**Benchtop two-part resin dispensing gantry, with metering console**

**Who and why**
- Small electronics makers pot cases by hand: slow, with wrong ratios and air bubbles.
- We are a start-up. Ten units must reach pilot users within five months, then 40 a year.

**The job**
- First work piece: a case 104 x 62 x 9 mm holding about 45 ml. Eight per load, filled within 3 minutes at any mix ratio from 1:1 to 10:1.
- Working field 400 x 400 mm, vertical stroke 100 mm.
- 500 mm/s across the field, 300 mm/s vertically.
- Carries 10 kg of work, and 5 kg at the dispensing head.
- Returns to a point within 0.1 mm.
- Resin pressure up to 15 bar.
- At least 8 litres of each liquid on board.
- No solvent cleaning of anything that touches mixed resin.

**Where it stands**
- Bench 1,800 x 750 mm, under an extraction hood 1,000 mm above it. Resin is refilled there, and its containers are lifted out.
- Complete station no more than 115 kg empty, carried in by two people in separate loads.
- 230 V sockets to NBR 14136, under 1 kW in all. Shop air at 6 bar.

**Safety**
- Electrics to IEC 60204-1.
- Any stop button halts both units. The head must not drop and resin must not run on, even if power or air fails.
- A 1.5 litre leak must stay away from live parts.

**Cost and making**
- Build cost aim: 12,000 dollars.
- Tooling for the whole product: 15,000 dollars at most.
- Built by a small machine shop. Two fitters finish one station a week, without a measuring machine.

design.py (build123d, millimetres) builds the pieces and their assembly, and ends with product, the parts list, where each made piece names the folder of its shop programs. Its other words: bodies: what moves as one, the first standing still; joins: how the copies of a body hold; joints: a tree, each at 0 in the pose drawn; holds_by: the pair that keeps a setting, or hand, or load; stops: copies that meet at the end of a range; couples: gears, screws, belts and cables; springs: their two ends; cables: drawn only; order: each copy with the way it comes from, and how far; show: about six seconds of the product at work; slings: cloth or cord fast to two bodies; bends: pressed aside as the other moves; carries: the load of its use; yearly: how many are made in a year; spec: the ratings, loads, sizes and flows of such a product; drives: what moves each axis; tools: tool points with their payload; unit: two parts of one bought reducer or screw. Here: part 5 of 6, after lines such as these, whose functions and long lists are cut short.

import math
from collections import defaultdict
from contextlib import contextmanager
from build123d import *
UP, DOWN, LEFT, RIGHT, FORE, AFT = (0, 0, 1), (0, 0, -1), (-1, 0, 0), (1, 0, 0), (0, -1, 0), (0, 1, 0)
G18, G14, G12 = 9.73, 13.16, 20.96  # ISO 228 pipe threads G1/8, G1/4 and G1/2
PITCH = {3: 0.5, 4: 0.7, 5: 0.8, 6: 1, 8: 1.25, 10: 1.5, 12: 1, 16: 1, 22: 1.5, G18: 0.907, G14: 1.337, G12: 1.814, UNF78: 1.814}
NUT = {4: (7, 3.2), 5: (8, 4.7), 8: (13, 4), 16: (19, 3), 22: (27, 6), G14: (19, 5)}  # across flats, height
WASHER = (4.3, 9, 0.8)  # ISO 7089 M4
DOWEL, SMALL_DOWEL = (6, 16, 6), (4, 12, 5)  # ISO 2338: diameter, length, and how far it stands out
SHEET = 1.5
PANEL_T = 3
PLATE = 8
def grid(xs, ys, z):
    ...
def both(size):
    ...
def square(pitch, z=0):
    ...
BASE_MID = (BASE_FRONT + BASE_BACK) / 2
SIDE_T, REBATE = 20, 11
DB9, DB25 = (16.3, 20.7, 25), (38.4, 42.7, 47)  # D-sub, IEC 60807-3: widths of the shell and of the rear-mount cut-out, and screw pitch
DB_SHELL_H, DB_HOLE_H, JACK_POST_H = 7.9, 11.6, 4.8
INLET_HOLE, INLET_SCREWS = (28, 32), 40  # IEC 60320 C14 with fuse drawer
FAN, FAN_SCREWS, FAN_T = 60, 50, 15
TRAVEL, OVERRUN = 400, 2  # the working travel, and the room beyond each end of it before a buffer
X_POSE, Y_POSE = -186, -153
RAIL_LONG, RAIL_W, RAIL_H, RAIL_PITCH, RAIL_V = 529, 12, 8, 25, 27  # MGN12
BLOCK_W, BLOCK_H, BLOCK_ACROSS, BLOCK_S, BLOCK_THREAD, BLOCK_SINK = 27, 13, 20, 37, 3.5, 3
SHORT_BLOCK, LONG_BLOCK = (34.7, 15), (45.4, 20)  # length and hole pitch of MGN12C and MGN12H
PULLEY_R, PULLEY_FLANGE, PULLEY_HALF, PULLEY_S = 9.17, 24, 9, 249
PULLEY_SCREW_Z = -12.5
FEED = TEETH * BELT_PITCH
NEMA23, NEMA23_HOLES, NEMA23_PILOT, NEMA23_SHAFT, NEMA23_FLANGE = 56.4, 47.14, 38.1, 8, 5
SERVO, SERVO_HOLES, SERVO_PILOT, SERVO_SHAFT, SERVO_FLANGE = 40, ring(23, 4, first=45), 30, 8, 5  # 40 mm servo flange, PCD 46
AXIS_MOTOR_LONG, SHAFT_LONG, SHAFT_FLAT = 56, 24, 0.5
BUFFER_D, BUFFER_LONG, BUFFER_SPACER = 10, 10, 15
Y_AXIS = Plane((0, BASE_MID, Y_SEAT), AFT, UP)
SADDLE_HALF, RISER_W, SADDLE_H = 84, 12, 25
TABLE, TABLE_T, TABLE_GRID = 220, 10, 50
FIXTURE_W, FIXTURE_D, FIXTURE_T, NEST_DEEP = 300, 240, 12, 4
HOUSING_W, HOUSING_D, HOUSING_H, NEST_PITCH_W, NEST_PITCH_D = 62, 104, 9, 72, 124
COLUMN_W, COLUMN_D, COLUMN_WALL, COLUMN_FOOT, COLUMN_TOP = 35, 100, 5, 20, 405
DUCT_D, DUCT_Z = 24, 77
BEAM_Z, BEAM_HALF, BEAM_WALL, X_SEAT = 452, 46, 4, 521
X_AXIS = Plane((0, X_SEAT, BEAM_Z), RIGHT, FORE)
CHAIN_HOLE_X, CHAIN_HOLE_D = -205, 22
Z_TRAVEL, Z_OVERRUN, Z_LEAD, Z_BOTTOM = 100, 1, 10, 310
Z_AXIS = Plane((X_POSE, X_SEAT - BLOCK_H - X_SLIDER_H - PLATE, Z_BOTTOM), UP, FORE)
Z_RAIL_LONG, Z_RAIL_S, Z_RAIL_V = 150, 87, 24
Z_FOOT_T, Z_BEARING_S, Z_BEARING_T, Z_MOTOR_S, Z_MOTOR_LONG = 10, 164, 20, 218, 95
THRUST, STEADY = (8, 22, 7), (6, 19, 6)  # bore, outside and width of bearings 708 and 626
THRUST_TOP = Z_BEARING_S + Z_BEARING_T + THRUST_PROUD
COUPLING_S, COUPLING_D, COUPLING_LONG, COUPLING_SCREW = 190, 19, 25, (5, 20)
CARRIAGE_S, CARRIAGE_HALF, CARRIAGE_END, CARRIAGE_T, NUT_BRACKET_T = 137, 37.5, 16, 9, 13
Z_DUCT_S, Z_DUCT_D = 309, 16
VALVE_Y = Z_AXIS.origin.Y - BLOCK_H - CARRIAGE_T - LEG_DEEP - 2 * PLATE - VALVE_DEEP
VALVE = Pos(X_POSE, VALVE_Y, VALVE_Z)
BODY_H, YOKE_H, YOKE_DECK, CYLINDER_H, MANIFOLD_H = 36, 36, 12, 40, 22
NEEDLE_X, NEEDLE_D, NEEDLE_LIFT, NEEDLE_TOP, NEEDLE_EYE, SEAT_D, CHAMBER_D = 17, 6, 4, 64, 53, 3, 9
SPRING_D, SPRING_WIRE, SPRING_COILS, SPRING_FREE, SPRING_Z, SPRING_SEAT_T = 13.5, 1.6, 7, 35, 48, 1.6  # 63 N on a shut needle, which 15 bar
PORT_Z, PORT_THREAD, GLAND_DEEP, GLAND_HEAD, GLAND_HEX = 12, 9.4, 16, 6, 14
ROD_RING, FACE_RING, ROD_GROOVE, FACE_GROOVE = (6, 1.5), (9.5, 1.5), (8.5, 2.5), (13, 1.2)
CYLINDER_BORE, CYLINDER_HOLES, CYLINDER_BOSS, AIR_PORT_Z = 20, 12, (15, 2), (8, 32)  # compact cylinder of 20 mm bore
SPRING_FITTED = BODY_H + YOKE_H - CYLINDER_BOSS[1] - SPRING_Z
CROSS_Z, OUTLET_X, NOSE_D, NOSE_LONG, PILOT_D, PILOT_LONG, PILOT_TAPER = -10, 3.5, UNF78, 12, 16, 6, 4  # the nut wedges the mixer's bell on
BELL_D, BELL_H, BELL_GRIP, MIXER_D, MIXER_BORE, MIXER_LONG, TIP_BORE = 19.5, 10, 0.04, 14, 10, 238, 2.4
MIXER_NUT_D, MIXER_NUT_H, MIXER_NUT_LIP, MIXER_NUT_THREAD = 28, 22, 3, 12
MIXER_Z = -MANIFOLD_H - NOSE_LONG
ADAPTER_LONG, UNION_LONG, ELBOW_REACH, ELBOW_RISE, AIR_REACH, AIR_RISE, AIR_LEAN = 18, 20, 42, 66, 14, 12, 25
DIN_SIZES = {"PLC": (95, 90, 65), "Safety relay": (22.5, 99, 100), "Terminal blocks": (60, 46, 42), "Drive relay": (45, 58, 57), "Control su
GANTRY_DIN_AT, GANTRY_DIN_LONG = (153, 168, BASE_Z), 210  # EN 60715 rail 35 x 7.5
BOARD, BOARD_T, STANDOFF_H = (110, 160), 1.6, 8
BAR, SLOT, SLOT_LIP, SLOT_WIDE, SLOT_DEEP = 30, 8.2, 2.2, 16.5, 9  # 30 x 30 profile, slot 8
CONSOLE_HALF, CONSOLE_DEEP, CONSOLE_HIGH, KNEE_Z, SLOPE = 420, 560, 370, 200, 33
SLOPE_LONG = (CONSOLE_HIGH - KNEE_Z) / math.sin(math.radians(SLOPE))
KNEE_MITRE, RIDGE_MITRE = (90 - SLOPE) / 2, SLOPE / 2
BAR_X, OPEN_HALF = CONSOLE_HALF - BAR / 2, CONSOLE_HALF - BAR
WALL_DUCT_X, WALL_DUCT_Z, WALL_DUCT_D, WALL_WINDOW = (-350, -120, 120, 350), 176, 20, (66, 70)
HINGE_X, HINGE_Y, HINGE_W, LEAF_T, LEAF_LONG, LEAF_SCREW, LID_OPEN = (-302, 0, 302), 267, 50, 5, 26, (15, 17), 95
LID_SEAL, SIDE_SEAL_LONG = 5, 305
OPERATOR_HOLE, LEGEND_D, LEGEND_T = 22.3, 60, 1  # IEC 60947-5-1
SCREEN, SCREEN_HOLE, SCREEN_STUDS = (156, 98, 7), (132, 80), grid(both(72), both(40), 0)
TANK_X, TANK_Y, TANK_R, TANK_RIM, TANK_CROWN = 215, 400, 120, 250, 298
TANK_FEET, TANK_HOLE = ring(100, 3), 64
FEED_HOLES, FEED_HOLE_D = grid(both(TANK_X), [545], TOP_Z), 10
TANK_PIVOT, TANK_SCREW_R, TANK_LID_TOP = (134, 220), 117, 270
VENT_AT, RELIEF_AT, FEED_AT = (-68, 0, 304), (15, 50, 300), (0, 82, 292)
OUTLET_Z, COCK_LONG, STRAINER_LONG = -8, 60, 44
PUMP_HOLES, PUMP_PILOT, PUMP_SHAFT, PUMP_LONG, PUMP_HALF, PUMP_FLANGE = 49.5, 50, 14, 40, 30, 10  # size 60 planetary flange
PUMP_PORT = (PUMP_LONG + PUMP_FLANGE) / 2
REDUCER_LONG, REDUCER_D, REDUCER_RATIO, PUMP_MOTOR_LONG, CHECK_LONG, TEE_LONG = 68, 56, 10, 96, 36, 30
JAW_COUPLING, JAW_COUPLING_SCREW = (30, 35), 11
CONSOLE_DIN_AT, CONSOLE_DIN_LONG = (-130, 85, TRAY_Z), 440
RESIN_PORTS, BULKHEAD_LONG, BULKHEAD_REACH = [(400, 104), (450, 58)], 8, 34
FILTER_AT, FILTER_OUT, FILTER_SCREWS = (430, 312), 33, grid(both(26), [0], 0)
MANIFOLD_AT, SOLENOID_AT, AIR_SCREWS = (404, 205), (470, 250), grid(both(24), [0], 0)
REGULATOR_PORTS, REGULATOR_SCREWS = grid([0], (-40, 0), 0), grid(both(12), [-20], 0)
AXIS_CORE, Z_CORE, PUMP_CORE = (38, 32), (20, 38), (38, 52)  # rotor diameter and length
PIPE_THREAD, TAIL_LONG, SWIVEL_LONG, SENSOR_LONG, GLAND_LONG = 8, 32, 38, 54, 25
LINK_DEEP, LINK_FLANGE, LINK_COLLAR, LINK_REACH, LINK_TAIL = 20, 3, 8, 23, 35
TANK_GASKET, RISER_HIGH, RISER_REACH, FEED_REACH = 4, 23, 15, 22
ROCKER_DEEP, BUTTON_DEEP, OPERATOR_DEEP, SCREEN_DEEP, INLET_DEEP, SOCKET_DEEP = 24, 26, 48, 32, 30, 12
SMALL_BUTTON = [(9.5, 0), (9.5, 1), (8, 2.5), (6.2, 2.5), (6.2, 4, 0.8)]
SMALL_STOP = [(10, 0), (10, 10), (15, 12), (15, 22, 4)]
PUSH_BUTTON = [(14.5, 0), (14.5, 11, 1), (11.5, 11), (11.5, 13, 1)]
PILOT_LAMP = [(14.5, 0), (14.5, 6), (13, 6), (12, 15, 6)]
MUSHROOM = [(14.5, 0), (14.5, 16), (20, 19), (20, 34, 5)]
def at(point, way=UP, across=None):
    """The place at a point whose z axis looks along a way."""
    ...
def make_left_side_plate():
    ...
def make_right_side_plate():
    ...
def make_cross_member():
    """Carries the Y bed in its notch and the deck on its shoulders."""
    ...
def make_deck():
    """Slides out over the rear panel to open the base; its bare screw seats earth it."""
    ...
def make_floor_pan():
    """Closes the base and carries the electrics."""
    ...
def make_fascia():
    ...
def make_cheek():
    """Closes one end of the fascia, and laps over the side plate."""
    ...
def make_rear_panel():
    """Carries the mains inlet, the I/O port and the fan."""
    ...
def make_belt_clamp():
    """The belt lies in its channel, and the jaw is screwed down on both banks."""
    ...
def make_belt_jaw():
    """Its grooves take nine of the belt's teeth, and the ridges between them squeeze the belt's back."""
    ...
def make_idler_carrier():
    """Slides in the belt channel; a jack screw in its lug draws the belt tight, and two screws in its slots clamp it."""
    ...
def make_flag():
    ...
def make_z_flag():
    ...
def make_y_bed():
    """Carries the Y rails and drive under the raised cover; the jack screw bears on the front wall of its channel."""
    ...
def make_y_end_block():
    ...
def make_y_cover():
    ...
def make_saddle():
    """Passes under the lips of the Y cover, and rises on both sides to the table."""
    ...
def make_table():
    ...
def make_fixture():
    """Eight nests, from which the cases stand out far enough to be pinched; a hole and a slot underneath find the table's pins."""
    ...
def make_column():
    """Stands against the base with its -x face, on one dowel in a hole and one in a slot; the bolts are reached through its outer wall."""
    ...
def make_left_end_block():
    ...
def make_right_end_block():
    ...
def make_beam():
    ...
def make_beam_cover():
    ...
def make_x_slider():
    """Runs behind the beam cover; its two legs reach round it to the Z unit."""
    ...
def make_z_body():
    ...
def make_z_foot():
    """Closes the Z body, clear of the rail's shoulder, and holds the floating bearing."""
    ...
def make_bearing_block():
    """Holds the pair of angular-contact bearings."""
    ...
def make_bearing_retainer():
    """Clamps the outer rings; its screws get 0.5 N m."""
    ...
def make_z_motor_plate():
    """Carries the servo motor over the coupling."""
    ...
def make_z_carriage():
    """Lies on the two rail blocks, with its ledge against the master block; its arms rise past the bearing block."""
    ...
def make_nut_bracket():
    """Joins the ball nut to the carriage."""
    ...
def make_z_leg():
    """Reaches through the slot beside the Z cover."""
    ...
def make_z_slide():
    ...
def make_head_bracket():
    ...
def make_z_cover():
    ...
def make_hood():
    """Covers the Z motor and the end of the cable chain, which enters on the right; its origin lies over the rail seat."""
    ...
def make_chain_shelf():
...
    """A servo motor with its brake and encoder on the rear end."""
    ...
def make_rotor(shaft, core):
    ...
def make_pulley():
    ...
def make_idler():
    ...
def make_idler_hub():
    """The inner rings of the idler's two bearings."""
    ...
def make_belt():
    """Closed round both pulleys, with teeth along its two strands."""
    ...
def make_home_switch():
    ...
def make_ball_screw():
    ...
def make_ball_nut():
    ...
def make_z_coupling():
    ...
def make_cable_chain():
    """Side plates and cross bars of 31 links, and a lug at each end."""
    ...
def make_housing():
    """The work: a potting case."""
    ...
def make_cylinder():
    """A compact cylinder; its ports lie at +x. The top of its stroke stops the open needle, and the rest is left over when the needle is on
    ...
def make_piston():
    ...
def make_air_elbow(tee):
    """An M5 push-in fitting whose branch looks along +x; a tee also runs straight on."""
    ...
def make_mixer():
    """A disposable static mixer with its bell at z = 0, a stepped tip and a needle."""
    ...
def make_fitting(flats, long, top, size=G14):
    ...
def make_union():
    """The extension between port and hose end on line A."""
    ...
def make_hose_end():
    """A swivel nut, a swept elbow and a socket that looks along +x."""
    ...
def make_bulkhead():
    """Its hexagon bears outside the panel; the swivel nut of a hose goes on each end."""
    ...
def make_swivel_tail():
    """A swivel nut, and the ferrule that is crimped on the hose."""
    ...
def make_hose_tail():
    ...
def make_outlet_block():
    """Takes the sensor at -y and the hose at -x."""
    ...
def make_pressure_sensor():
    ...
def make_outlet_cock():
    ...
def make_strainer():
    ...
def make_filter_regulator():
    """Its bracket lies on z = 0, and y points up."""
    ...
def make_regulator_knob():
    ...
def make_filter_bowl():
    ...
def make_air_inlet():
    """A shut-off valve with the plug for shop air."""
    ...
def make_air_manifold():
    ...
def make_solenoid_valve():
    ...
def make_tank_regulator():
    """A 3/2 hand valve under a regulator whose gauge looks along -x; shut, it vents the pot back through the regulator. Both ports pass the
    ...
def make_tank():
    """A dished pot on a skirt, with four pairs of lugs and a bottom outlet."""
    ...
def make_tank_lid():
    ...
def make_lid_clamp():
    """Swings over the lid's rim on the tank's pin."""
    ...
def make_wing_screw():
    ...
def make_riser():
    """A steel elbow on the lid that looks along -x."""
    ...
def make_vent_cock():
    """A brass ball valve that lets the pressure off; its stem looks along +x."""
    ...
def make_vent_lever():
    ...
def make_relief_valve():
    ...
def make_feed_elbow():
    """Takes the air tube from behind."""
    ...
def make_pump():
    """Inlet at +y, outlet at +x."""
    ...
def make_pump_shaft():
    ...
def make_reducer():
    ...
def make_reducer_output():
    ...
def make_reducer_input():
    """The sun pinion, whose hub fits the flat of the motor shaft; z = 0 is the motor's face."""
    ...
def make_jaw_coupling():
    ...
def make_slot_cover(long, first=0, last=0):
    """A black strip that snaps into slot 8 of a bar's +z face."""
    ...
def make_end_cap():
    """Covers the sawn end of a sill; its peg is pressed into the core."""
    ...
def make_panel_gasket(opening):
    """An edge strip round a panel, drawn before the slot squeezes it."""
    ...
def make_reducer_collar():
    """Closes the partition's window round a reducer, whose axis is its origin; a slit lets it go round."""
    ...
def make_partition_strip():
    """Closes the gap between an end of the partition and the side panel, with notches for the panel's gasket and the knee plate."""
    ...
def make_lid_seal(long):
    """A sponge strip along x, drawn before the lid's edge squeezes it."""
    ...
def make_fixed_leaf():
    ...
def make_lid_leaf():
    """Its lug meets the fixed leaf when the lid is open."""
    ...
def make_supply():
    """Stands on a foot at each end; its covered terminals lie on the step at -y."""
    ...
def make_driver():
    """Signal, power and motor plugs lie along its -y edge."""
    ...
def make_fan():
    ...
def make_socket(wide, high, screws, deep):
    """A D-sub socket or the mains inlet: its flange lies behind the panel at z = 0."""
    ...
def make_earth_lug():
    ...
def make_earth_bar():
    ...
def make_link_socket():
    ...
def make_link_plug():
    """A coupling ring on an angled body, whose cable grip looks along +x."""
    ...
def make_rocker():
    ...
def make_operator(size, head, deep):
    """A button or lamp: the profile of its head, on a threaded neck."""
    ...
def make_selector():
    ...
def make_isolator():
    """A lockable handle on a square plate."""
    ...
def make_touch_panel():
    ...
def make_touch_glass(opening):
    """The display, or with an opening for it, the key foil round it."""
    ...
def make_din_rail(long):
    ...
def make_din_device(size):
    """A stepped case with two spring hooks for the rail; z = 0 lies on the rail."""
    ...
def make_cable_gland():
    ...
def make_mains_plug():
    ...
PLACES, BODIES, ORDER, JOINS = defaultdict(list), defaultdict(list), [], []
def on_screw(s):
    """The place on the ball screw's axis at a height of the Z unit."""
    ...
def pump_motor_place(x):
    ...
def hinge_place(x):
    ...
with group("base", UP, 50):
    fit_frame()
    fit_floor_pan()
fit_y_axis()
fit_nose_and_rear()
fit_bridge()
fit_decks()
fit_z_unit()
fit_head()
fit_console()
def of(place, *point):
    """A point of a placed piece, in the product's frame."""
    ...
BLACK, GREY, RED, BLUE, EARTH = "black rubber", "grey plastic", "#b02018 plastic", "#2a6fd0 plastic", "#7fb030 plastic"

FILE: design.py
ARCHES = [[("head", (-262, 383, 703), (0.8, 0, 0.6)), ("head", (-154, 383, 735), RIGHT), ("frame", (-20, 383, 702), (0.9, 0, -0.44)), ("frame", (140, 385, 579), (0.72, 0, -0.7)),
           ("frame", (283, 392, 392), (0.5, 0, -0.87)), ("frame", (340, 398, 255), (0.22, 0, -0.98))],
          [("head", (-64, 385, 684), (0.7, 0, 0.7)), ("head", (23, 395, 713), RIGHT), ("frame", (155, 410, 647), (0.72, 0.1, -0.7)), ("frame", (257, 425, 497), (0.45, 0.05, -0.9)),
           ("frame", (308, 440, 330), (0.25, 0.05, -0.97)), ("frame", (343, 448, 190), (0.2, 0, -0.98))]]


# ================================================================ the list of pieces
ALU, EXTRUDED, ALU_SHEET, ACETAL = "aluminium 6061-T6", "aluminium 6063-T6", "aluminium 5052-H32", "acetal (POM)"
STEEL, MILD_STEEL, STAINLESS, HARD_STAINLESS = "steel DC01", "mild steel S235", "stainless steel 303", "stainless steel 420"
SPRING_STAINLESS, POLYPROPYLENE = "stainless steel 304", "PP"
ANODISED, BRIGHT, ZINC, POT_STEEL = "aluminium", "stainless steel", "zinc steel", "stainless steel"
WHITE, PALE, SLATE, TEAL, GREEN = "#e4e6ea paint", "#c4c8c8 paint", "#7c7c7a paint", "#045c4c paint", "#007040 paint"
DARK, BLACK_METAL, STOP_RED = "black plastic", "black paint", "#e01820 plastic"
AXIS_MOTOR = "stepper motor NEMA 23, 1.2 N m, 2.8 A, with an 8 mm shaft for 300 N of belt pull"
Z_MOTOR = "servo motor, 40 mm flange, 48 V 100 W, 0.32 N m at 3000 rpm, peak 0.95 N m, with encoder and power-off brake 0.32 N m 24 V"
PUMP_MOTOR = "closed-loop stepper motor NEMA 23, 2 N m, 4 A, with encoder"
IDLER = "toothed idler 3M, 20 teeth, on two sealed ball bearings"
BALL_SCREW = "ball screw 12 x 10 with nut, ends machined"
THRUST_BEARING = "angular-contact ball bearing 708A, 8 x 22 x 7"
CYLINDER = "compact air cylinder, bore 20, stroke 5, double acting, with centring boss"
FILTER = "air filter regulator G1/4 with shut-off inlet"
POT = "pressure pot 10 l, stainless, 6 bar, with bottom outlet"
VENT = "brass ball valve G1/4"
PUMP = "metering gear pump 1.2 ml a turn, stainless, with bypass valve set to 15 bar"
REDUCER = "planetary reducer size 60, 10:1"
HINGE = "torque hinge 50 x 52, 2 N m, with stop"
TOUCH = "touch panel 5 inch, 24 V 5 W"
SEAL = "rubber FKM"
SCREW_STANDARDS = {"Cap": "ISO4762", "Button": "ISO7380", "Set": "ISO4026"}  # every screw goes into metal with medium thread lock
ORIGIN = (0, 0, 0)


def female(size, points, way, long, pitch=None, outside=False):
    return [{"male": outside, "d": size, "pitch": pitch or PITCH[size], "from": list(point), "to": list(Vector(point) + Vector(way) * long)} for point in points]


def male(size, points, way, long, pitch=None):
    return female(size, points, way, long, pitch, True)


def pipe(long=0, size=G14):
    """The male thread of a fitting and, given its length, the female one at its far end."""
    return male(size, [ORIGIN], DOWN, PIPE_THREAD) + (female(size, [(0, 0, long)], DOWN, PIPE_THREAD + 1) if long else [])


def made(name, material, finish, **more):
    return {name: {"folder": name.lower().replace(" ", "_"), "material": material, "finish": finish, **more}}


def bought(what, finish=None, grams=None, **more):
    return {"bought": what, **({"finish": finish} if finish else {}), **({"grams": grams} if grams else {}), **more}


def copies(name, piece):
    return [place * piece for place in PLACES[name]]


def axle(name, on_body, place):
    """A part that turns all round about the z axis of a place."""
    return {"name": name, "type": "hinge", "on": on_body, "moves": name, "at": list(place.position), "axis": list(place.z_axis.direction)}


def slide(name, on_body, moves, point, way, reach):
    return {"name": name, "type": "slide", "on": on_body, "moves": moves, "at": list(point), "axis": list(way), "range": reach}


if __name__ == "__main__":
    assembly = Compound(children=[
        *copies("Left side plate", make_left_side_plate()),  # Left side plate
        *copies("Right side plate", make_right_side_plate()),  # Right side plate
        *copies("Cross member", make_cross_member()),  # Cross member
        *copies("Deck", make_deck()),  # Deck
        *copies("Floor pan", make_floor_pan()),  # Floor pan
        *copies("Fascia", make_fascia()),  # Fascia
        *copies("Cheek", make_cheek()),  # Cheek
        *copies("Rear panel", make_rear_panel()),  # Rear panel
        *copies("Belt clamp", make_belt_clamp()),  # Belt clamp
        *copies("Belt jaw", make_belt_jaw()),  # Belt jaw
        *copies("Idler carrier", make_idler_carrier()),  # Idler carrier
        *copies("Flag", make_flag()),  # Flag
        *copies("Z flag", make_z_flag()),  # Z flag
        *copies("Y bed", make_y_bed()),  # Y bed
        *copies("Y end block", make_y_end_block()),  # Y end block
        *copies("Y cover", make_y_cover()),  # Y cover
        *copies("Saddle", make_saddle()),  # Saddle
        *copies("Table", make_table()),  # Table
        *copies("Fixture", make_fixture()),  # Fixture
        *copies("Column", make_column()),  # Column
        *copies("Left end block", make_left_end_block()),  # Left end block
        *copies("Right end block", make_right_end_block()),  # Right end block
        *copies("Beam", make_beam()),  # Beam
        *copies("Beam cover", make_beam_cover()),  # Beam cover
        *copies("X slider", make_x_slider()),  # X slider
        *copies("Z body", make_z_body()),  # Z body
        *copies("Z foot", make_z_foot()),  # Z foot
        *copies("Bearing block", make_bearing_block()),  # Bearing block
        *copies("Bearing retainer", make_bearing_retainer()),  # Bearing retainer
        *copies("Z motor plate", make_z_motor_plate()),  # Z motor plate
        *copies("Z carriage", make_z_carriage()),  # Z carriage
        *copies("Nut bracket", make_nut_bracket()),  # Nut bracket
        *copies("Z leg", make_z_leg()),  # Z leg
        *copies("Z slide", make_z_slide()),  # Z slide
        *copies("Head bracket", make_head_bracket()),  # Head bracket
        *copies("Z cover", make_z_cover()),  # Z cover
        *copies("Hood", make_hood()),  # Hood
        *copies("Chain shelf", make_chain_shelf()),  # Chain shelf
        *copies("Valve body", make_valve_body()),  # Valve body
        *copies("Yoke", make_yoke()),  # Yoke
        *copies("Manifold", make_manifold()),  # Manifold
        *copies("Needle", make_needle()),  # Needle
        *copies("Needle seat", make_needle_seat()),  # Needle seat
        *copies("Spring seat", make_spring_seat()),  # Spring seat
        *copies("Closing spring", make_closing_spring()),  # Closing spring
        *copies("Gland", make_gland()),  # Gland
        *copies("Mixer nut", make_mixer_nut()),  # Mixer nut
        *copies("Motion board", make_motion_board()),  # Motion board
        *copies("Sill", make_sill()),  # Sill
        *copies("Side sill", make_side_sill()),  # Side sill
        *copies("Cross bar", make_cross_bar()),  # Cross bar
        *copies("Left post", make_left_post()),  # Left post
        *copies("Right post", make_right_post()),  # Right post
        *copies("Rear post", make_rear_post()),  # Rear post
        *copies("Slope bar", make_slope_bar()),  # Slope bar
        *copies("Left top bar", make_left_top_bar()),  # Left top bar
        *copies("Right top bar", make_right_top_bar()),  # Right top bar
        *copies("Left knee plate", make_left_knee_plate()),  # Left knee plate
        *copies("Right knee plate", make_right_knee_plate()),  # Right knee plate
        *copies("Front panel", make_front_panel()),  # Front panel
        *copies("Left panel", make_left_panel()),  # Left panel
        *copies("Right panel", make_right_panel()),  # Right panel
        *copies("Back panel", make_back_panel()),  # Back panel
        *copies("Tray", make_tray()),  # Tray
        *copies("Partition", make_partition()),  # Partition
        *copies("Console top", make_console_top()),  # Console top
        *copies("Lid", make_lid()),  # Lid
        *copies("Pump mount", make_pump_mount()),  # Pump mount
        *copies("Drip pan", make_drip_pan()),  # Drip pan
        *copies("Port plug", make_port_plug()),  # Port plug
        *copies("Nut M4", make_nut(4)),  # Nut M4
        *copies("Locking nut M5", make_nylon_nut()),  # Locking nut M5
        *copies("Earth stud", make_stud()),  # Earth stud
        *copies("E-clip", make_e_clip()),  # E-clip
        *copies("Lock nut", make_nut(8)),  # Lock nut
        *copies("Washer M4", make_ring(*WASHER)),  # Washer M4
        *copies("Clinch nut", make_clinch_nut()),  # Clinch nut
        *copies("Standoff", make_ring(3, 4.2, STANDOFF_H)),  # Standoff
        *copies("Dowel", make_dowel(*DOWEL)),  # Dowel
        *copies("Small dowel", make_dowel(*SMALL_DOWEL)),  # Small dowel
        *copies("Buffer spacer", make_spacer(7, BUFFER_SPACER, 4, 4)),  # Buffer spacer
        *copies("Jack post", make_spacer(4.75, JACK_POST_H, 3, 2.3)),  # Jack post
        *copies("Rod seal", make_o_ring(*ROD_RING)),  # Rod seal
        *copies("Face seal", make_o_ring(*FACE_RING)),  # Face seal
        *copies("Slot nut", make_slot_nut()),  # Slot nut
        *copies("Rubber foot", make_foot()),  # Rubber foot
        *copies("X buffer", make_buffer()),  # X buffer
        *copies("Y buffer", make_buffer(stud=False)),  # Y buffer
        *copies("Z buffer", make_buffer()),  # Z buffer
        *copies("Rail", make_rail(RAIL_LONG)),  # Rail
        *copies("Z rail", make_rail(Z_RAIL_LONG)),  # Z rail
        *copies("Rail block", make_rail_block(SHORT_BLOCK)),  # Rail block
        *copies("Z rail block", make_rail_block(LONG_BLOCK)),  # Z rail block
        *copies("Axis motor", make_nema23(AXIS_MOTOR_LONG, AXIS_CORE)),  # Axis motor
        *copies("Axis rotor", make_rotor(NEMA23_SHAFT, AXIS_CORE)),  # Axis rotor
        *copies("Z motor", make_servo()),  # Z motor
        *copies("Z rotor", make_rotor(SERVO_SHAFT, Z_CORE)),  # Z rotor
        *copies("Pulley", make_pulley()),  # Pulley
        *copies("Idler", make_idler()),  # Idler
        *copies("Idler hub", make_idler_hub()),  # Idler hub
        *copies("Belt", make_belt()),  # Belt
        *copies("Home switch", make_home_switch()),  # Home switch
        *copies("Ball screw", make_ball_screw()),  # Ball screw
        *copies("Ball nut", make_ball_nut()),  # Ball nut
        *copies("Thrust bearing outer ring", make_ring(15.3, *THRUST[1:])),  # Thrust bearing outer ring
        *copies("Thrust bearing inner ring", make_ring(THRUST[0], 15.2, THRUST[2])),  # Thrust bearing inner ring
        *copies("Floating bearing outer ring", make_ring(10.3, *STEADY[1:])),  # Floating bearing outer ring
        *copies("Floating bearing inner ring", make_ring(STEADY[0], 10.2, STEADY[2])),  # Floating bearing inner ring
        *copies("Z coupling", make_z_coupling()),  # Z coupling
        *copies("Cable chain", make_cable_chain()),  # Cable chain
        *copies("Housing", make_housing()),  # Housing
        *copies("Valve cylinder", make_cylinder()),  # Valve cylinder
        *copies("Valve piston", make_piston()),  # Valve piston
        *copies("Air elbow", make_air_elbow(tee=False)),  # Air elbow
        *copies("Air tee", make_air_elbow(tee=True)),  # Air tee
        *copies("Mixer", make_mixer()),  # Mixer
        *copies("Port adapter", make_fitting(17, ADAPTER_LONG, "male", G18)),  # Port adapter
        *copies("Union", make_union()),  # Union
        *copies("Hose end A", make_hose_end()),  # Hose end A
        *copies("Hose end B", make_hose_end()),  # Hose end B
        *copies("Bulkhead union", make_bulkhead()),  # Bulkhead union
        *copies("Bulkhead nut", make_nut(G14)),  # Bulkhead nut
        *copies("Hose tail", make_hose_tail()),  # Hose tail
        *copies("Swivel tail", make_swivel_tail()),  # Swivel tail
        *copies("Check valve", make_fitting(22, CHECK_LONG, "female")),  # Check valve
        *copies("Outlet block", make_outlet_block()),  # Outlet block
        *copies("Pressure sensor", make_pressure_sensor()),  # Pressure sensor
        *copies("Outlet cock", make_outlet_cock()),  # Outlet cock
        *copies("Strainer", make_strainer()),  # Strainer
        *copies("Filter regulator", make_filter_regulator()),  # Filter regulator
        *copies("Regulator knob", make_regulator_knob()),  # Regulator knob
        *copies("Filter bowl", make_filter_bowl()),  # Filter bowl
        *copies("Air inlet", make_air_inlet()),  # Air inlet
        *copies("Air manifold", make_air_manifold()),  # Air manifold
        *copies("Solenoid valve", make_solenoid_valve()),  # Solenoid valve
        *copies("Tank regulator", make_tank_regulator()),  # Tank regulator
        *copies("Tank", make_tank()),  # Tank
        *copies("Tank gasket", make_ring(2 * TANK_R - 4, 2 * TANK_R + 15, TANK_GASKET)),  # Tank gasket
        *copies("Tank lid", make_tank_lid()),  # Tank lid
        *copies("Lid clamp", make_lid_clamp()),  # Lid clamp
        *copies("Wing screw", make_wing_screw()),  # Wing screw
        *copies("Riser", make_riser()),  # Riser
        *copies("Vent cock", make_vent_cock()),  # Vent cock
        *copies("Vent lever", make_vent_lever()),  # Vent lever
        *copies("Relief valve", make_relief_valve()),  # Relief valve
        *copies("Feed elbow", make_feed_elbow()),  # Feed elbow
        *copies("Gear pump", make_pump()),  # Gear pump
        *copies("Pump shaft", make_pump_shaft()),  # Pump shaft
        *copies("Reducer", make_reducer()),  # Reducer
        *copies("Reducer output", make_reducer_output()),  # Reducer output
        *copies("Reducer input", make_reducer_input()),  # Reducer input
        *copies("Jaw coupling", make_jaw_coupling()),  # Jaw coupling
        *copies("Pump motor", make_nema23(PUMP_MOTOR_LONG, PUMP_CORE)),  # Pump motor
        *copies("Pump rotor", make_rotor(NEMA23_SHAFT, PUMP_CORE)),  # Pump rotor
        *copies("Sill cover", make_slot_cover(2 * CONSOLE_HALF)),  # Sill cover
        *copies("Cross bar cover", make_slot_cover(2 * OPEN_HALF)),  # Cross bar cover
        *copies("Post cover", make_slot_cover(KNEE_Z - BAR, last=KNEE_MITRE)),  # Post cover
        *copies("Slope cover", make_slot_cover(SLOPE_LONG, KNEE_MITRE, RIDGE_MITRE)),  # Slope cover
        *copies("End cap", make_end_cap()),  # End cap
        *copies("Front gasket", make_panel_gasket(front_opening)),  # Front gasket
        *copies("Side gasket", make_panel_gasket(side_opening)),  # Side gasket
        *copies("Hinge seal", make_lid_seal(2 * (OPEN_HALF - LID_SEAL))),  # Hinge seal
        *copies("Side seal", make_lid_seal(SIDE_SEAL_LONG)),  # Side seal
        *copies("Fixed leaf", make_fixed_leaf()),  # Fixed leaf
        *copies("Lid leaf", make_lid_leaf()),  # Lid leaf
        *copies("Drive supply", make_supply()),  # Drive supply
        *copies("Control supply", make_din_device(DIN_SIZES["Control supply"])),  # Control supply
        *copies("Axis driver", make_driver()),  # Axis driver
        *copies("Z driver", make_driver()),  # Z driver
        *copies("Pump driver", make_driver()),  # Pump driver
        *copies("Drive relay", make_din_device(DIN_SIZES["Drive relay"])),  # Drive relay
        *copies("Fan", make_fan()),  # Fan
        *copies("Pendant socket", make_socket(DB9[0], DB_SHELL_H, DB9[2], SOCKET_DEEP)),  # Pendant socket
        *copies("I/O socket", make_socket(DB25[0], DB_SHELL_H, DB25[2], SOCKET_DEEP)),  # I/O socket
        *copies("Link socket", make_link_socket()),  # Link socket
        *copies("Link plug", make_link_plug()),  # Link plug
        *copies("Mains inlet", make_socket(INLET_HOLE[0] - 1, INLET_HOLE[1] - 1, INLET_SCREWS, INLET_DEEP)),  # Mains inlet
        *copies("Earth lug", make_earth_lug()),  # Earth lug
        *copies("Earth bar", make_earth_bar()),  # Earth bar
        *copies("Mains rocker", make_rocker()),  # Mains rocker
        *copies("Panel button", make_operator(16, SMALL_BUTTON, BUTTON_DEEP)),  # Panel button
        *copies("Gantry stop button", make_operator(16, SMALL_STOP, BUTTON_DEEP)),  # Gantry stop button
        *copies("Panel nut", make_nut(16)),  # Panel nut
        *copies("Gland nut", make_nut(16)),  # Gland nut
        *copies("Cable gland", make_cable_gland()),  # Cable gland
        *copies("Console stop button", make_operator(22, MUSHROOM, OPERATOR_DEEP)),  # Console stop button
        *copies("Start button", make_operator(22, PUSH_BUTTON, OPERATOR_DEEP)),  # Start button
        *copies("Pilot lamp", make_operator(22, PILOT_LAMP, OPERATOR_DEEP)),  # Pilot lamp
        *copies("Selector", make_selector()),  # Selector
        *copies("Isolator", make_isolator()),  # Isolator
        *copies("Operator nut", make_nut(22)),  # Operator nut
        *copies("Beam grommet", make_grommet(CHAIN_HOLE_D, BEAM_WALL)),  # Beam grommet
        *copies("Z grommet", make_grommet(Z_DUCT_D, PLATE)),  # Z grommet
        *copies("Column grommet", make_grommet(DUCT_D, SIDE_T + COLUMN_WALL)),  # Column grommet
        *copies("Partition grommet", make_grommet(WALL_DUCT_D, SHEET)),  # Partition grommet
        *copies("Reducer collar", make_reducer_collar()),  # Reducer collar
        *copies("Partition strip", make_partition_strip()),  # Partition strip
        *copies("Tube grommet", make_grommet(FEED_HOLE_D, PANEL_T)),  # Tube grommet
        *copies("Stop legend", make_ring(OPERATOR_HOLE, LEGEND_D, LEGEND_T)),  # Stop legend
        *copies("Touch panel", make_touch_panel()),  # Touch panel
        *copies("Key foil", make_touch_glass(opening=True)),  # Key foil
        *copies("Display", make_touch_glass(opening=False)),  # Display
        *copies("Gantry DIN rail", make_din_rail(GANTRY_DIN_LONG)),  # Gantry DIN rail
        *copies("Console DIN rail", make_din_rail(CONSOLE_DIN_LONG)),  # Console DIN rail
        *copies("PLC", make_din_device(DIN_SIZES["PLC"])),  # PLC
        *copies("Safety relay", make_din_device(DIN_SIZES["Safety relay"])),  # Safety relay
        *copies("Terminal blocks", make_din_device(DIN_SIZES["Terminal blocks"])),  # Terminal blocks
        *copies("Breaker", make_din_device(DIN_SIZES["Breaker"])),  # Breaker
        *copies("Mains plug", make_mains_plug()),  # Mains plug
        *copies("Button screw M3x6", make_button_screw(3, 6)),  # Button screw M3x6
        *copies("Button screw M3x8", make_button_screw(3, 8)),  # Button screw M3x8
        *copies("Button screw M3x12", make_button_screw(3, 12)),  # Button screw M3x12
        *copies("Button screw M4x6", make_button_screw(4, 6)),  # Button screw M4x6
        *copies("Button screw M4x8", make_button_screw(4, 8)),  # Button screw M4x8
        *copies("Button screw M4x14", make_button_screw(4, 14)),  # Button screw M4x14
        *copies("Button screw M5x10", make_button_screw(5, 10)),  # Button screw M5x10
        *copies("Button screw M5x16", make_button_screw(5, 16)),  # Button screw M5x16
        *copies("Button screw M5x25", make_button_screw(5, 25)),  # Button screw M5x25
        *copies("Button screw M8x40", make_button_screw(8, 40)),  # Button screw M8x40

        *copies("Cap screw M3x8", make_cap_screw(3, 8)),  # Cap screw M3x8
        *copies("Cap screw M3x10", make_cap_screw(3, 10)),  # Cap screw M3x10
        *copies("Cap screw M4x10", make_cap_screw(4, 10)),  # Cap screw M4x10
        *copies("Cap screw M4x12", make_cap_screw(4, 12)),  # Cap screw M4x12
        *copies("Cap screw M4x16", make_cap_screw(4, 16)),  # Cap screw M4x16
        *copies("Cap screw M4x25", make_cap_screw(4, 25)),  # Cap screw M4x25
        *copies("Cap screw M4x45", make_cap_screw(4, 45)),  # Cap screw M4x45
        *copies("Cap screw M4x60", make_cap_screw(4, 60)),  # Cap screw M4x60
        *copies("Cap screw M4x80", make_cap_screw(4, 80)),  # Cap screw M4x80
        *copies("Cap screw M5x10", make_cap_screw(5, 10)),  # Cap screw M5x10
        *copies("Cap screw M5x16", make_cap_screw(5, 16)),  # Cap screw M5x16
        *copies("Cap screw M5x20", make_cap_screw(5, 20)),  # Cap screw M5x20
        *copies("Cap screw M5x40", make_cap_screw(5, 40)),  # Cap screw M5x40
        *copies("Cap screw M5x80", make_cap_screw(5, 80)),  # Cap screw M5x80
        *copies("Cap screw M6x12", make_cap_screw(6, 12)),  # Cap screw M6x12
        *copies("Cap screw M6x16", make_cap_screw(6, 16)),  # Cap screw M6x16
        *copies("Cap screw M6x20", make_cap_screw(6, 20)),  # Cap screw M6x20
        *copies("Cap screw M6x25", make_cap_screw(6, 25)),  # Cap screw M6x25
        *copies("Cap screw M6x60", make_cap_screw(6, 60)),  # Cap screw M6x60
        *copies("Set screw M4x5", make_set_screw(4, 5)),  # Set screw M4x5
        *copies("Set screw M4x6", make_set_screw(4, 6)),  # Set screw M4x6
        *copies("Set screw M5x8", make_set_screw(5, 8)),  # Set screw M5x8
    ])

NOZZLE = list(of(VALVE, 0, 0, MIXER_Z - MIXER_LONG))
BELT_AXES = [("y", 1, Y_AXIS, Y_POSE, "table"), ("x", 2, X_AXIS, X_POSE, "carriage")]
BUFFERS = [("y", Y_POSE, "Saddle-1", ("Y buffer-1", "Y buffer-3")), ("x", X_POSE, "X slider-1", ("X buffer-1", "X buffer-3"))]
ENDS, Z_ENDS = both(TRAVEL / 2 + OVERRUN), [-Z_TRAVEL - Z_OVERRUN, Z_OVERRUN]
LINES = [("A", 1, -1), ("B", 2, 1)]


def potting(shot, column, row):
    """The moves that fill one housing: over it, down, needles and pumps, shut, and up."""
    over = {"x": (column - 1.5) * NEST_PITCH_W - X_POSE, "y": VALVE_Y - BASE_MID - Y_POSE + (0.5 - row) * NEST_PITCH_D}
    turns = 360 * shot
    return [{"move": over, "seconds": 0.9}, {"move": {"z": 3 - Z_TRAVEL}, "seconds": 0.5}, {"move": {"needle A": NEEDLE_LIFT, "needle B": NEEDLE_LIFT}, "seconds": 0.1},
            {"move": {"y": over["y"] + 30, "pump A": turns, "pump B": turns / 2}, "seconds": 0.6}, {"move": {"needle A": 0, "needle B": 0}, "seconds": 0.1}, {"move": {"z": -60}, "seconds": 0.3}]


product = {
    "name": "Benchtop resin dispensing gantry robot with metering console",
    "yearly": 40,
    "pieces": {
        **made("Left side plate", ALU, ANODISED),
        **made("Right side plate", ALU, ANODISED),
        **made("Cross member", ALU, ANODISED),
        **made("Deck", ALU_SHEET, WHITE),
        **made("Floor pan", STEEL, WHITE),
        **made("Fascia", STEEL, TEAL),
        **made("Cheek", STEEL, TEAL),
        **made("Rear panel", STEEL, WHITE),
        **made("Belt clamp", ALU, ANODISED),
        **made("Belt jaw", ALU, ANODISED),
        **made("Idler carrier", STAINLESS, BRIGHT),
        **made("Flag", STEEL, ZINC),
        **made("Z flag", STEEL, ZINC),
        **made("Y bed", ALU, ANODISED),
        **made("Y end block", ALU, ANODISED),
        **made("Y cover", MILD_STEEL, WHITE),
        **made("Saddle", ALU, ANODISED),
        **made("Table", ALU, ANODISED),
        **made("Fixture", ACETAL, "white plastic"),
        **made("Column", EXTRUDED, ANODISED),
        **made("Left end block", ALU, ANODISED),
        **made("Right end block", ALU, ANODISED),
        **made("Beam", EXTRUDED, ANODISED),
        **made("Beam cover", ALU_SHEET, WHITE),
        **made("X slider", ALU, ANODISED),
        **made("Z body", EXTRUDED, ANODISED),
        **made("Z foot", ALU, ANODISED),
        **made("Bearing block", ALU, ANODISED),
        **made("Bearing retainer", MILD_STEEL, ZINC),
        **made("Z motor plate", ALU, ANODISED),
        **made("Z carriage", ALU, ANODISED),
        **made("Nut bracket", ALU, ANODISED),
        **made("Z leg", ALU, ANODISED),
        **made("Z slide", ALU, ANODISED),
        **made("Head bracket", ALU, ANODISED),
        **made("Z cover", ALU_SHEET, WHITE),
        **made("Hood", STEEL, WHITE),
        **made("Chain shelf", STEEL, ZINC),
        **made("Valve body", STAINLESS, BRIGHT, threads=female(12, needles(BODY_H), DOWN, GLAND_DEEP - 1.7)),
        **made("Yoke", ALU, "aluminium"),
        **made("Manifold", STAINLESS, BRIGHT, threads=male(NOSE_D, [(0, 0, MIXER_Z)], UP, NOSE_LONG - 3)),
        **made("Needle", HARD_STAINLESS, BRIGHT),
        **made("Needle seat", HARD_STAINLESS, BRIGHT),
        **made("Spring seat", STAINLESS, BRIGHT),
        **made("Closing spring", SPRING_STAINLESS, BRIGHT),
        **made("Gland", "brass C360", "nickel", threads=male(12, [(0, 0, -2)], DOWN, GLAND_DEEP - 4.8)),
        **made("Mixer nut", ALU, "aluminium", threads=female(NOSE_D, [(0, 0, MIXER_NUT_H)], DOWN, MIXER_NUT_THREAD)),
        **made("Motion board", "FR4", "green plastic"),
        **made("Sill", EXTRUDED, ANODISED),
        **made("Side sill", EXTRUDED, ANODISED),
        **made("Cross bar", EXTRUDED, ANODISED),
        **made("Left post", EXTRUDED, ANODISED),
        **made("Right post", EXTRUDED, ANODISED),
        **made("Rear post", EXTRUDED, ANODISED),
        **made("Slope bar", EXTRUDED, ANODISED),
        **made("Left top bar", EXTRUDED, ANODISED),
        **made("Right top bar", EXTRUDED, ANODISED),
        **made("Left knee plate", STEEL, ZINC),
        **made("Right knee plate", STEEL, ZINC),
        **made("Front panel", ALU_SHEET, GREEN),
        **made("Left panel", ALU_SHEET, GREEN),
        **made("Right panel", ALU_SHEET, GREEN),
        **made("Back panel", ALU_SHEET, GREEN),
        **made("Tray", STEEL, ZINC),
        **made("Partition", STEEL, ZINC),
        **made("Console top", ALU_SHEET, PALE),
        **made("Lid", ALU_SHEET, SLATE),
        **made("Pump mount", ALU, ANODISED),
        **made("Drip pan", POLYPROPYLENE, "white plastic"),
        "Port plug": bought("blanking plug M5 with bonded seal, stainless", BRIGHT, 2, threads=male(5, [ORIGIN], DOWN, 6)),
        "Nut M4": bought("ISO4032 M4"),
        "Locking nut M5": bought("ISO7040 M5"),
        "Earth stud": bought("STUD M4x10", GREEN),
        "E-clip": bought("DIN6799 5"),
        "Lock nut": bought("ISO4035 M8x1"),
        "Washer M4": bought("ISO7089 M4"),
        "Clinch nut": bought("CLINCH M4"),
        "Standoff": bought("STANDOFF M3x8"),
        "Dowel": bought("ISO2338 6x16"),
        "Small dowel": bought("ISO2338 4x12"),
        "Buffer spacer": bought("hexagon spacer M4 x 15, male and female, steel", ZINC, 5, threads=male(4, [ORIGIN], DOWN, 6) + female(4, [(0, 0, BUFFER_SPACER)], DOWN, 8)),
        "Jack post": bought("D-sub jack post 4-40 UNC, stud M3", "nickel", 1, threads=male(3, [ORIGIN], DOWN, 6)),
        "Rod seal": bought("ORING 6x1.5", material=SEAL),
        "Face seal": bought("ORING 9.5x1.5", material=SEAL),
        "Slot nut": bought("slot nut M5 for slot 8, with spring ball and bonding teeth", ZINC, 8, threads=female(5, [(0, 0, -0.5)], DOWN, 6.5)),
        "Rubber foot": bought("screw-on rubber foot 30 x 13.5 with steel washer", BLACK, 12),
        "X buffer": bought("rubber buffer 10 x 10, stud M4", BLACK, 2, threads=male(4, [ORIGIN], DOWN, 6)),
        "Y buffer": bought("rubber buffer 10 x 10, thread M4", BLACK, 2, threads=female(4, [ORIGIN], UP, 5)),
        "Z buffer": bought("rubber buffer 10 x 10, polyurethane 90 Shore A, stud M4", BLACK, 2, threads=male(4, [ORIGIN], DOWN, 6)),
        "Rail": bought("profile rail MGN12, 529 long", "steel", 344),
        "Z rail": bought("profile rail MGN12, 150 long", "steel", 98),
        "Rail block": bought("ball rail block MGN12C with wipers", "steel", 34, threads=female(3, block_holes(SHORT_BLOCK), DOWN, BLOCK_THREAD)),
        "Z rail block": bought("ball rail block MGN12H with wipers", "steel", 54, threads=female(3, block_holes(LONG_BLOCK), DOWN, BLOCK_THREAD)),
        "Axis motor": bought(AXIS_MOTOR, DARK, 480),
        "Axis rotor": bought(AXIS_MOTOR, "steel", 220),
        "Z motor": bought(Z_MOTOR, DARK, 560),
        "Z rotor": bought(Z_MOTOR, "steel", 130),
        "Pulley": bought("toothed pulley 3M, 20 teeth, for 15 mm belt, bore 8", "aluminium", 16, threads=female(4, [(9, 0, PULLEY_SCREW_Z)], LEFT, 5)),
        "Idler": bought(IDLER, "aluminium", 9),
        "Idler hub": bought(IDLER, "steel", 7),
        "Belt": bought("toothed belt HTD 1056-3M-15, 3 mm pitch, glass cord", BLACK, 38, material="rubber CR"),
        "Home switch": bought("slotted optical home switch 5 V", DARK, 4),
        "Ball screw": bought(BALL_SCREW, "steel", 150, threads=male(8, [(0, 0, THRUST_TOP)], UP, 5, 1)),
        "Ball nut": bought(BALL_SCREW, "steel", 130),
        "Thrust bearing outer ring": bought(THRUST_BEARING, "steel", 8),
        "Thrust bearing inner ring": bought(THRUST_BEARING, "steel", 4),
        "Floating bearing outer ring": bought("BEARING 626"),
        "Floating bearing inner ring": bought("BEARING 626"),
        "Z coupling": bought("beam coupling 19 x 25, bores 6 and 8", "aluminium", 15, threads=female(4, [(0, -COUPLING_D / 2, z) for z in COUPLING_SCREW], AFT, 6.5)),
        "Cable chain": bought("cable chain 15 x 27, R55, 31 links with end brackets", "#20262a plastic", 180, material="PA6"),
        "Housing": bought("potting case 104 x 62 x 9", DARK, 14, material="ABS", prop=True),
        "Valve cylinder": bought(CYLINDER, "aluminium", 85, threads=female(5, [(NEEDLE_X - 0.1, 0, z) for z in AIR_PORT_Z], LEFT, 5)),
        "Valve piston": bought(CYLINDER, "steel", 20, threads=female(4, [(0, 0, NEEDLE_TOP - BODY_H - YOKE_H)], UP, 9)),
        "Air elbow": bought("push-in elbow M5, 4 mm tube", DARK, 5, threads=male(5, [ORIGIN], DOWN, 4)),
        "Air tee": bought("push-in run tee M5, 4 mm tube", DARK, 7, threads=male(5, [ORIGIN], DOWN, 4)),
        "Mixer": bought("disposable static mixer 10-18, bell inlet, with 11-gauge tip", "#f0eaf0 plastic", 14, material="PP"),
        "Port adapter": bought("reducing nipple G1/8 (ISO 1179-2) to G1/4", BLACK_METAL, 18, threads=pipe(size=G18) + male(G14, [(0, 0, ADAPTER_LONG)], UP, PIPE_THREAD)),
        "Union": bought("extension nipple G1/4, blue anodised", "#16247a paint", 14, threads=female(G14, [ORIGIN], UP, PIPE_THREAD + 1) + male(G14, [(0, 0, UNION_LONG)], UP, PIPE_THREAD)),
        "Hose end A": bought("swivel hose end 90 degrees G1/4, red anodised", "#a01818 paint", 40, threads=female(G14, [ORIGIN], UP, PIPE_THREAD + 1)),
        "Hose end B": bought("swivel hose end 90 degrees G1/4, black anodised", BLACK_METAL, 40, threads=female(G14, [ORIGIN], UP, PIPE_THREAD + 1)),
        "Bulkhead union": bought("bulkhead union G1/4, male with 60 degree cone at both ends", BRIGHT, 45, threads=male(G14, [ORIGIN], DOWN, BULKHEAD_REACH) + male(G14, [(0, 0, BULKHEAD_LONG)], UP, PIPE_THREAD)),
        "Bulkhead nut": bought("back nut G1/4", BRIGHT, 7, threads=female(G14, [ORIGIN], UP, NUT[G14][1])),
        "Hose tail": bought("crimped hose tail G1/4", BRIGHT, 40, threads=pipe()),
        "Swivel tail": bought("crimped swivel hose end G1/4, straight", BRIGHT, 40, threads=female(G14, [ORIGIN], UP, PIPE_THREAD + 1)),
        "Check valve": bought("check valve G1/4, stainless", BRIGHT, 90, threads=pipe(CHECK_LONG)),
        "Outlet block": bought("street tee G1/4, stainless", BRIGHT, 170, threads=pipe() + female(G14, [(0, -TEE_LONG / 2, TEE_LONG / 2)], AFT, PIPE_THREAD) + female(G14, [(-TEE_LONG / 2, 0, TEE_LONG / 2)], RIGHT, PIPE_THREAD)),
        "Pressure sensor": bought("pressure sensor 0 to 40 bar, 4 to 20 mA, G1/4", BRIGHT, 80, threads=pipe()),
        "Outlet cock": bought("ball valve G1/2, stainless", BRIGHT, 260, threads=pipe(COCK_LONG, G12)),
        "Strainer": bought("in-line strainer G1/2 to G1/4", BRIGHT, 180, threads=pipe(size=G12) + male(G14, [(0, 0, STRAINER_LONG)], UP, PIPE_THREAD)),
        "Filter regulator": bought(FILTER, "#3a3e40 paint", 180, threads=female(4, FILTER_SCREWS, UP, 6)),
        "Regulator knob": bought(FILTER, "#123a9a plastic", 20),
        "Filter bowl": bought(FILTER, "clear", 25),
        "Air inlet": bought(FILTER, DARK, 35),
        "Air manifold": bought("air manifold with four ports for 6 mm tube", "aluminium", 70, threads=female(4, AIR_SCREWS, UP, 8)),
        "Solenoid valve": bought("solenoid valve 5/2, spring return, 24 V 2.5 W", "aluminium", 120, threads=female(4, AIR_SCREWS, UP, 8)),
        "Tank regulator": bought("air service unit: 3/2 shut-off valve, and backflow regulator 0 to 4 bar with gauge", DARK, 260, threads=female(4, REGULATOR_SCREWS, UP, 8)),
        "Tank": bought(POT, POT_STEEL, 4200, threads=female(6, TANK_FEET, UP, 12) + female(G12, [(0, 0, OUTLET_Z)], UP, PIPE_THREAD + 1)),
        "Tank gasket": bought(POT, BLACK, 40, material="rubber FKM"),
        "Tank lid": bought(POT, POT_STEEL, 1500, threads=female(G14, [VENT_AT, RELIEF_AT, FEED_AT], DOWN, PIPE_THREAD + 1)),
        "Lid clamp": bought(POT, ZINC, 220, threads=female(10, [(TANK_SCREW_R, 0, TANK_LID_TOP + 31)], DOWN, 18)),
        "Wing screw": bought(POT, ZINC, 70, threads=male(10, [(0, 0, 1)], UP, 45)),
        "Riser": bought("street elbow G1/4", ZINC, 70, threads=pipe() + female(G14, [(-RISER_REACH, 0, RISER_HIGH)], RIGHT, PIPE_THREAD + 1)),
        "Vent cock": bought(VENT, "brass", 110, threads=pipe()),
        "Vent lever": bought(VENT, DARK, 12),
        "Relief valve": bought("safety relief valve G1/4, 6 bar", "brass", 60, threads=pipe()),
        "Feed elbow": bought("push-in elbow G1/4, 6 mm tube", "nickel", 25, threads=pipe()),
        "Gear pump": bought(PUMP, BRIGHT, 800, threads=female(G14, [(0, PUMP_HALF, -PUMP_PORT)], FORE, PIPE_THREAD + 1) + female(G14, [(PUMP_HALF, 0, -PUMP_PORT)], LEFT, PIPE_THREAD + 1)),
        "Pump shaft": bought(PUMP, "steel", 110),
        "Reducer": bought(REDUCER, "aluminium", 650, threads=female(5, square(PUMP_HOLES), DOWN, PUMP_FLANGE) + female(4, square(NEMA23_HOLES, -REDUCER_LONG), UP, 10)),
        "Reducer output": bought(REDUCER, "steel", 250),
        "Reducer input": bought(REDUCER, "steel", 60),
        "Jaw coupling": bought("jaw coupling 30 x 35, bores 14", "aluminium", 50, threads=female(5, [(0, JAW_COUPLING[0] / 2, z) for z in both(JAW_COUPLING_SCREW)], FORE, 8)),
        "Pump motor": bought(PUMP_MOTOR, DARK, 850),
        "Pump rotor": bought(PUMP_MOTOR, "steel", 350),
        "Sill cover": bought("cover strip for slot 8, 840 long", DARK, 15, material="PP"),
        "Cross bar cover": bought("cover strip for slot 8, 780 long", DARK, 14, material="PP"),
        "Post cover": bought("cover strip for slot 8, 170 long", DARK, 3, material="PP"),
        "Slope cover": bought("cover strip for slot 8, 312 long", DARK, 6, material="PP"),
        "End cap": bought("end cap 30 x 30 for profile with slot 8", "grey plastic", 2, material="PP"),
        "Front gasket": bought("panel edge gasket for slot 8, 1.9 m", BLACK, 150, material="rubber EPDM"),
        "Side gasket": bought("panel edge gasket for slot 8, 1.5 m", BLACK, 125, material="rubber EPDM"),
        "Hinge seal": bought("self-adhesive foam seal 5 x 5, closed-cell EPDM, 770 long", BLACK, 4, material="rubber EPDM"),
        "Side seal": bought("self-adhesive foam seal 5 x 5, closed-cell EPDM, 305 long", BLACK, 2, material="rubber EPDM"),
        "Fixed leaf": bought(HINGE, BLACK_METAL, 35),
        "Lid leaf": bought(HINGE, BLACK_METAL, 30),
        "Drive supply": bought("enclosed power supply 230 V to 48 V, 7.3 A, 350 W, with terminal cover and feet", "aluminium", 800),
        "Control supply": bought("DIN-rail power supply 230 V to 24 V, 2.5 A, 60 W", GREY, 190),
        "Axis driver": bought("stepper driver module 48 V, 4.2 A peak, microstepping", DARK, 280),
        "Z driver": bought("servo driver module 48 V, 4 A, peak 10 A, with step input, and alarm and brake contacts", DARK, 280),
        "Pump driver": bought("closed-loop stepper driver module 48 V, 7 A peak, with encoder input", DARK, 280),
        "Drive relay": bought("mini contactor, coil 24 V 3 W, four make contacts 230 V 9 A and a mirror break contact", DARK, 210),
        "Fan": bought("fan 60 x 15, 24 V 2 W", DARK, 45, threads=female(4, square(FAN_SCREWS), UP, FAN_T)),
        "Pendant socket": bought("D-sub socket, 9 poles", DARK, 8, threads=female(3, grid(both(DB9[2] / 2), [0], 0), UP, 4)),
        "I/O socket": bought("D-sub socket, 25 poles", DARK, 14, threads=female(3, grid(both(DB25[2] / 2), [0], 0), UP, 4)),
        "Link socket": bought("keyed circular socket M16, 14 poles, 60 V 3 A, IEC 61076-2-106", "nickel", 15, threads=male(16, [ORIGIN], DOWN, 14) + male(16, [(0, 0, LINK_FLANGE)], UP, LINK_COLLAR, 0.75)),
        "Link plug": bought("keyed circular plug M16, 14 poles, angled, with cable grip", DARK, 35, threads=female(16, [(0, 0, LINK_FLANGE)], UP, LINK_COLLAR + 1, 0.75)),
        "Mains inlet": bought("mains inlet IEC C14 with slow fuse 4 A", DARK, 25, threads=female(3, grid(both(INLET_SCREWS / 2), [0], 0), UP, 4)),
        "Earth lug": bought("ring terminal M4 for the earth wire", "tin", 2),
        "Earth bar": bought("earth terminal bar, brass, six ways", "brass", 55),
        "Mains rocker": bought("lit rocker switch, two poles, 250 V 10 A", "#e01818 plastic", 12, material="PA6"),
        "Panel button": bought("push button 16 mm, 24 V", BRIGHT, 14, threads=male(16, [ORIGIN], DOWN, 14)),
        "Gantry stop button": bought("emergency stop button 16 mm, two break contacts", STOP_RED, 20, threads=male(16, [ORIGIN], DOWN, 14)),
        "Panel nut": bought("panel nut M16 x 1", "nickel", 3, threads=female(16, [ORIGIN], UP, NUT[16][1])),
        "Gland nut": bought("gland nut M16 x 1.5", "nickel", 3, threads=female(16, [ORIGIN], UP, NUT[16][1], 1.5)),
        "Cable gland": bought("GLAND M16", DARK),
        "Console stop button": bought("emergency stop button 22 mm, two break contacts", STOP_RED, 40, threads=male(22, [ORIGIN], DOWN, 18)),
        "Start button": bought("push button 22 mm, green", "#0a6a40 plastic", 40, threads=male(22, [ORIGIN], DOWN, 18)),
        "Pilot lamp": bought("pilot lamp 22 mm, LED 24 V, green", "#40e0a0 plastic", 40, threads=male(22, [ORIGIN], DOWN, 18)),
        "Selector": bought("selector switch 22 mm, two positions", DARK, 40, threads=male(22, [ORIGIN], DOWN, 18)),
        "Isolator": bought("lockable rotary main switch 22 mm, two poles, 230 V 16 A, finger-safe", STOP_RED, 110, threads=male(22, [ORIGIN], DOWN, 18)),
        "Operator nut": bought("panel nut M22 x 1.5", DARK, 3, threads=female(22, [ORIGIN], UP, NUT[22][1])),
        "Beam grommet": bought("cable grommet 22 x 4", BLACK, 2, material="rubber EPDM"),
        "Z grommet": bought("cable grommet 16 x 8", BLACK, 2, material="rubber EPDM"),
        "Column grommet": bought("cable grommet 24 x 25", BLACK, 2, material="rubber EPDM"),
        "Partition grommet": bought("cable grommet 20 x 1.5", BLACK, 2, material="rubber EPDM"),
        "Reducer collar": bought("slit collar of self-adhesive EPDM rubber, 86 x 90 x 3, bore 56", BLACK, 18, material="rubber EPDM"),
        "Partition strip": bought("strip of self-adhesive EPDM rubber, 3 thick, 312 long, cut with notches", BLACK, 29, material="rubber EPDM"),
        "Tube grommet": bought("cable grommet 10 x 3", BLACK, 1, material="rubber EPDM"),
        "Stop legend": bought("stop legend disc 60 mm", "#f0b020 plastic", 3),
        "Touch panel": bought(TOUCH, "#0c6058 plastic", 280, threads=male(4, SCREEN_STUDS, DOWN, 10)),
        "Key foil": bought(TOUCH, "#c8cce0 plastic", 6),
        "Display": bought(TOUCH, "#565c88 plastic", 25),
        "Gantry DIN rail": bought("DIN rail 35 x 7.5, 210 long", ZINC, 68),
        "Console DIN rail": bought("DIN rail 35 x 7.5, 440 long", ZINC, 145),
        "PLC": bought("PLC 24 V, two isolated input groups, two pulse outputs, two analogue inputs", GREY, 380),
        "Safety relay": bought("safety relay 24 V, two channels, three safety contacts, monitored manual reset with feedback loop", "#f0b020 plastic", 190),
        "Terminal blocks": bought("strip of ten two-level terminal blocks, with fuses and earth", GREY, 110),
        "Breaker": bought("circuit breaker, two poles, 230 V 6 A, curve D", "white plastic", 210),
        "Mains plug": bought("mains plug 250 V 10 A", DARK, 45),
        **{name: bought(f"{SCREW_STANDARDS[kind]} {name.split()[-1]}") for name in PLACES for kind in SCREW_STANDARDS if name.startswith(f"{kind} screw")},
    },
    "bodies": dict(BODIES),
    "joins": JOINS,
    "joints": [
        *[slide(name, "frame", body, of(plane.location, pose, 0, BLOCK_H), plane.x_dir, [end - pose for end in ENDS]) for name, _, plane, pose, body in BELT_AXES],
        slide("z", "carriage", "head", of(Z_AXIS.location, CARRIAGE_S, 0, BLOCK_H), UP, Z_ENDS),
        *[axle(f"{name} {wheel}", "frame", plane.location * Pos(s, 0, 0)) for name, _, plane, _, _ in BELT_AXES for wheel, s in (("pulley", PULLEY_S), ("idler", -PULLEY_S))],
        axle("z screw", "carriage", on_screw(Z_BEARING_S)),
        *[slide(f"needle {line}", "head", f"needle {line}", of(VALVE, side * NEEDLE_X, 0, NEEDLE_TOP), UP, [0, NEEDLE_LIFT]) for line, _, side in LINES],
        *[axle(f"{part} {line}", "frame", pump_motor_place(side * TANK_X)) for line, _, side in LINES for part in ("pump", "rotor")],
        {**axle("lid", "frame", hinge_place(0) * at(ORIGIN, LEFT)), "range": [0, LID_OPEN], "holds_by": ["Fixed leaf-2", "Lid leaf-2"]},
    ],
    "stops": [{"joint": "lid", "at": 0, "between": ["Lid-1", "Cross bar-1"]}, {"joint": "lid", "at": LID_OPEN, "between": ["Lid leaf-2", "Fixed leaf-2"]},
              *[{"joint": name, "at": end - pose, "between": [slider, buffer]} for name, pose, slider, buffers in BUFFERS for end, buffer in zip(ENDS, buffers)],
              *[{"joint": "z", "at": end, "between": ["Z carriage-1", buffer]} for end, buffer in zip(Z_ENDS, ("Z buffer-3", "Z buffer-1"))],
              *[{"joint": f"needle {line}", "at": 0, "between": [f"Needle-{k}", f"Needle seat-{k}"]} for line, k, _ in LINES],
              *[{"joint": f"needle {line}", "at": NEEDLE_LIFT, "between": [f"Valve piston-{k}", f"Valve cylinder-{k}"]} for line, k, _ in LINES]],
    "couples": [
        *[{"follows": f"{name} pulley", "drive": name, "between": [f"Pulley-{k}", f"Belt clamp-{k}"], "belt": f"Belt-{k}", "ratio": -360 / FEED} for name, k, *_ in BELT_AXES],
        *[{"follows": f"{name} idler", "drive": f"{name} pulley", "between": [f"Idler-{k}", f"Pulley-{k}"], "belt": f"Belt-{k}"} for name, k, *_ in BELT_AXES],
        {"follows": "z screw", "drive": "z", "ratio": -360 / Z_LEAD, "between": ["Ball screw-1", "Ball nut-1"], "unit": True},
        *[{"follows": f"rotor {line}", "drive": f"pump {line}", "ratio": REDUCER_RATIO, "between": [f"Reducer input-{k}", f"Reducer output-{k}"], "unit": True} for line, k, _ in LINES],
    ],
    "drives": [
        *[{"joint": name, "by": [f"Axis motor-{k}", f"Axis rotor-{k}"], "rated": 75, "peak": 125, "speed": 500} for name, k, *_ in BELT_AXES],
        {"joint": "z", "by": ["Z motor-1", "Z rotor-1"], "rated": 170, "peak": 300, "speed": 300, "brake": True},
        *[{"joint": f"needle {line}", "by": [f"Valve cylinder-{k}", f"Valve piston-{k}"], "rated": 130, "peak": 155, "speed": 100} for line, k, _ in LINES],
        *[{"joint": f"pump {line}", "by": [f"Pump motor-{k}", f"Pump rotor-{k}"], "rated": 7, "peak": 16, "speed": 720} for line, k, _ in LINES],
    ],
    "tools": [{"on": "Mixer-1", "at": NOZZLE, "payload_kg": 5}, {"on": "Fixture-1", "at": list(of(Y_AXIS.location, Y_POSE, 0, BLOCK_H + SADDLE_H + TABLE_T + FIXTURE_T)), "payload_kg": 10}],
    "springs": [{"copy": f"Closing spring-{k}", "from": [f"needle {line}", list(of(VALVE, side * NEEDLE_X, 0, SPRING_Z))], "to": ["head", list(of(VALVE, side * NEEDLE_X, 0, SPRING_Z + SPRING_FITTED))]}
                for line, k, side in LINES],
    "bends": [[seal, "Lid-1"] for seal in ("Hinge seal-1", "Side seal-1", "Side seal-2")],
    "slings": [["Cable chain-1", "frame", "carriage"]],
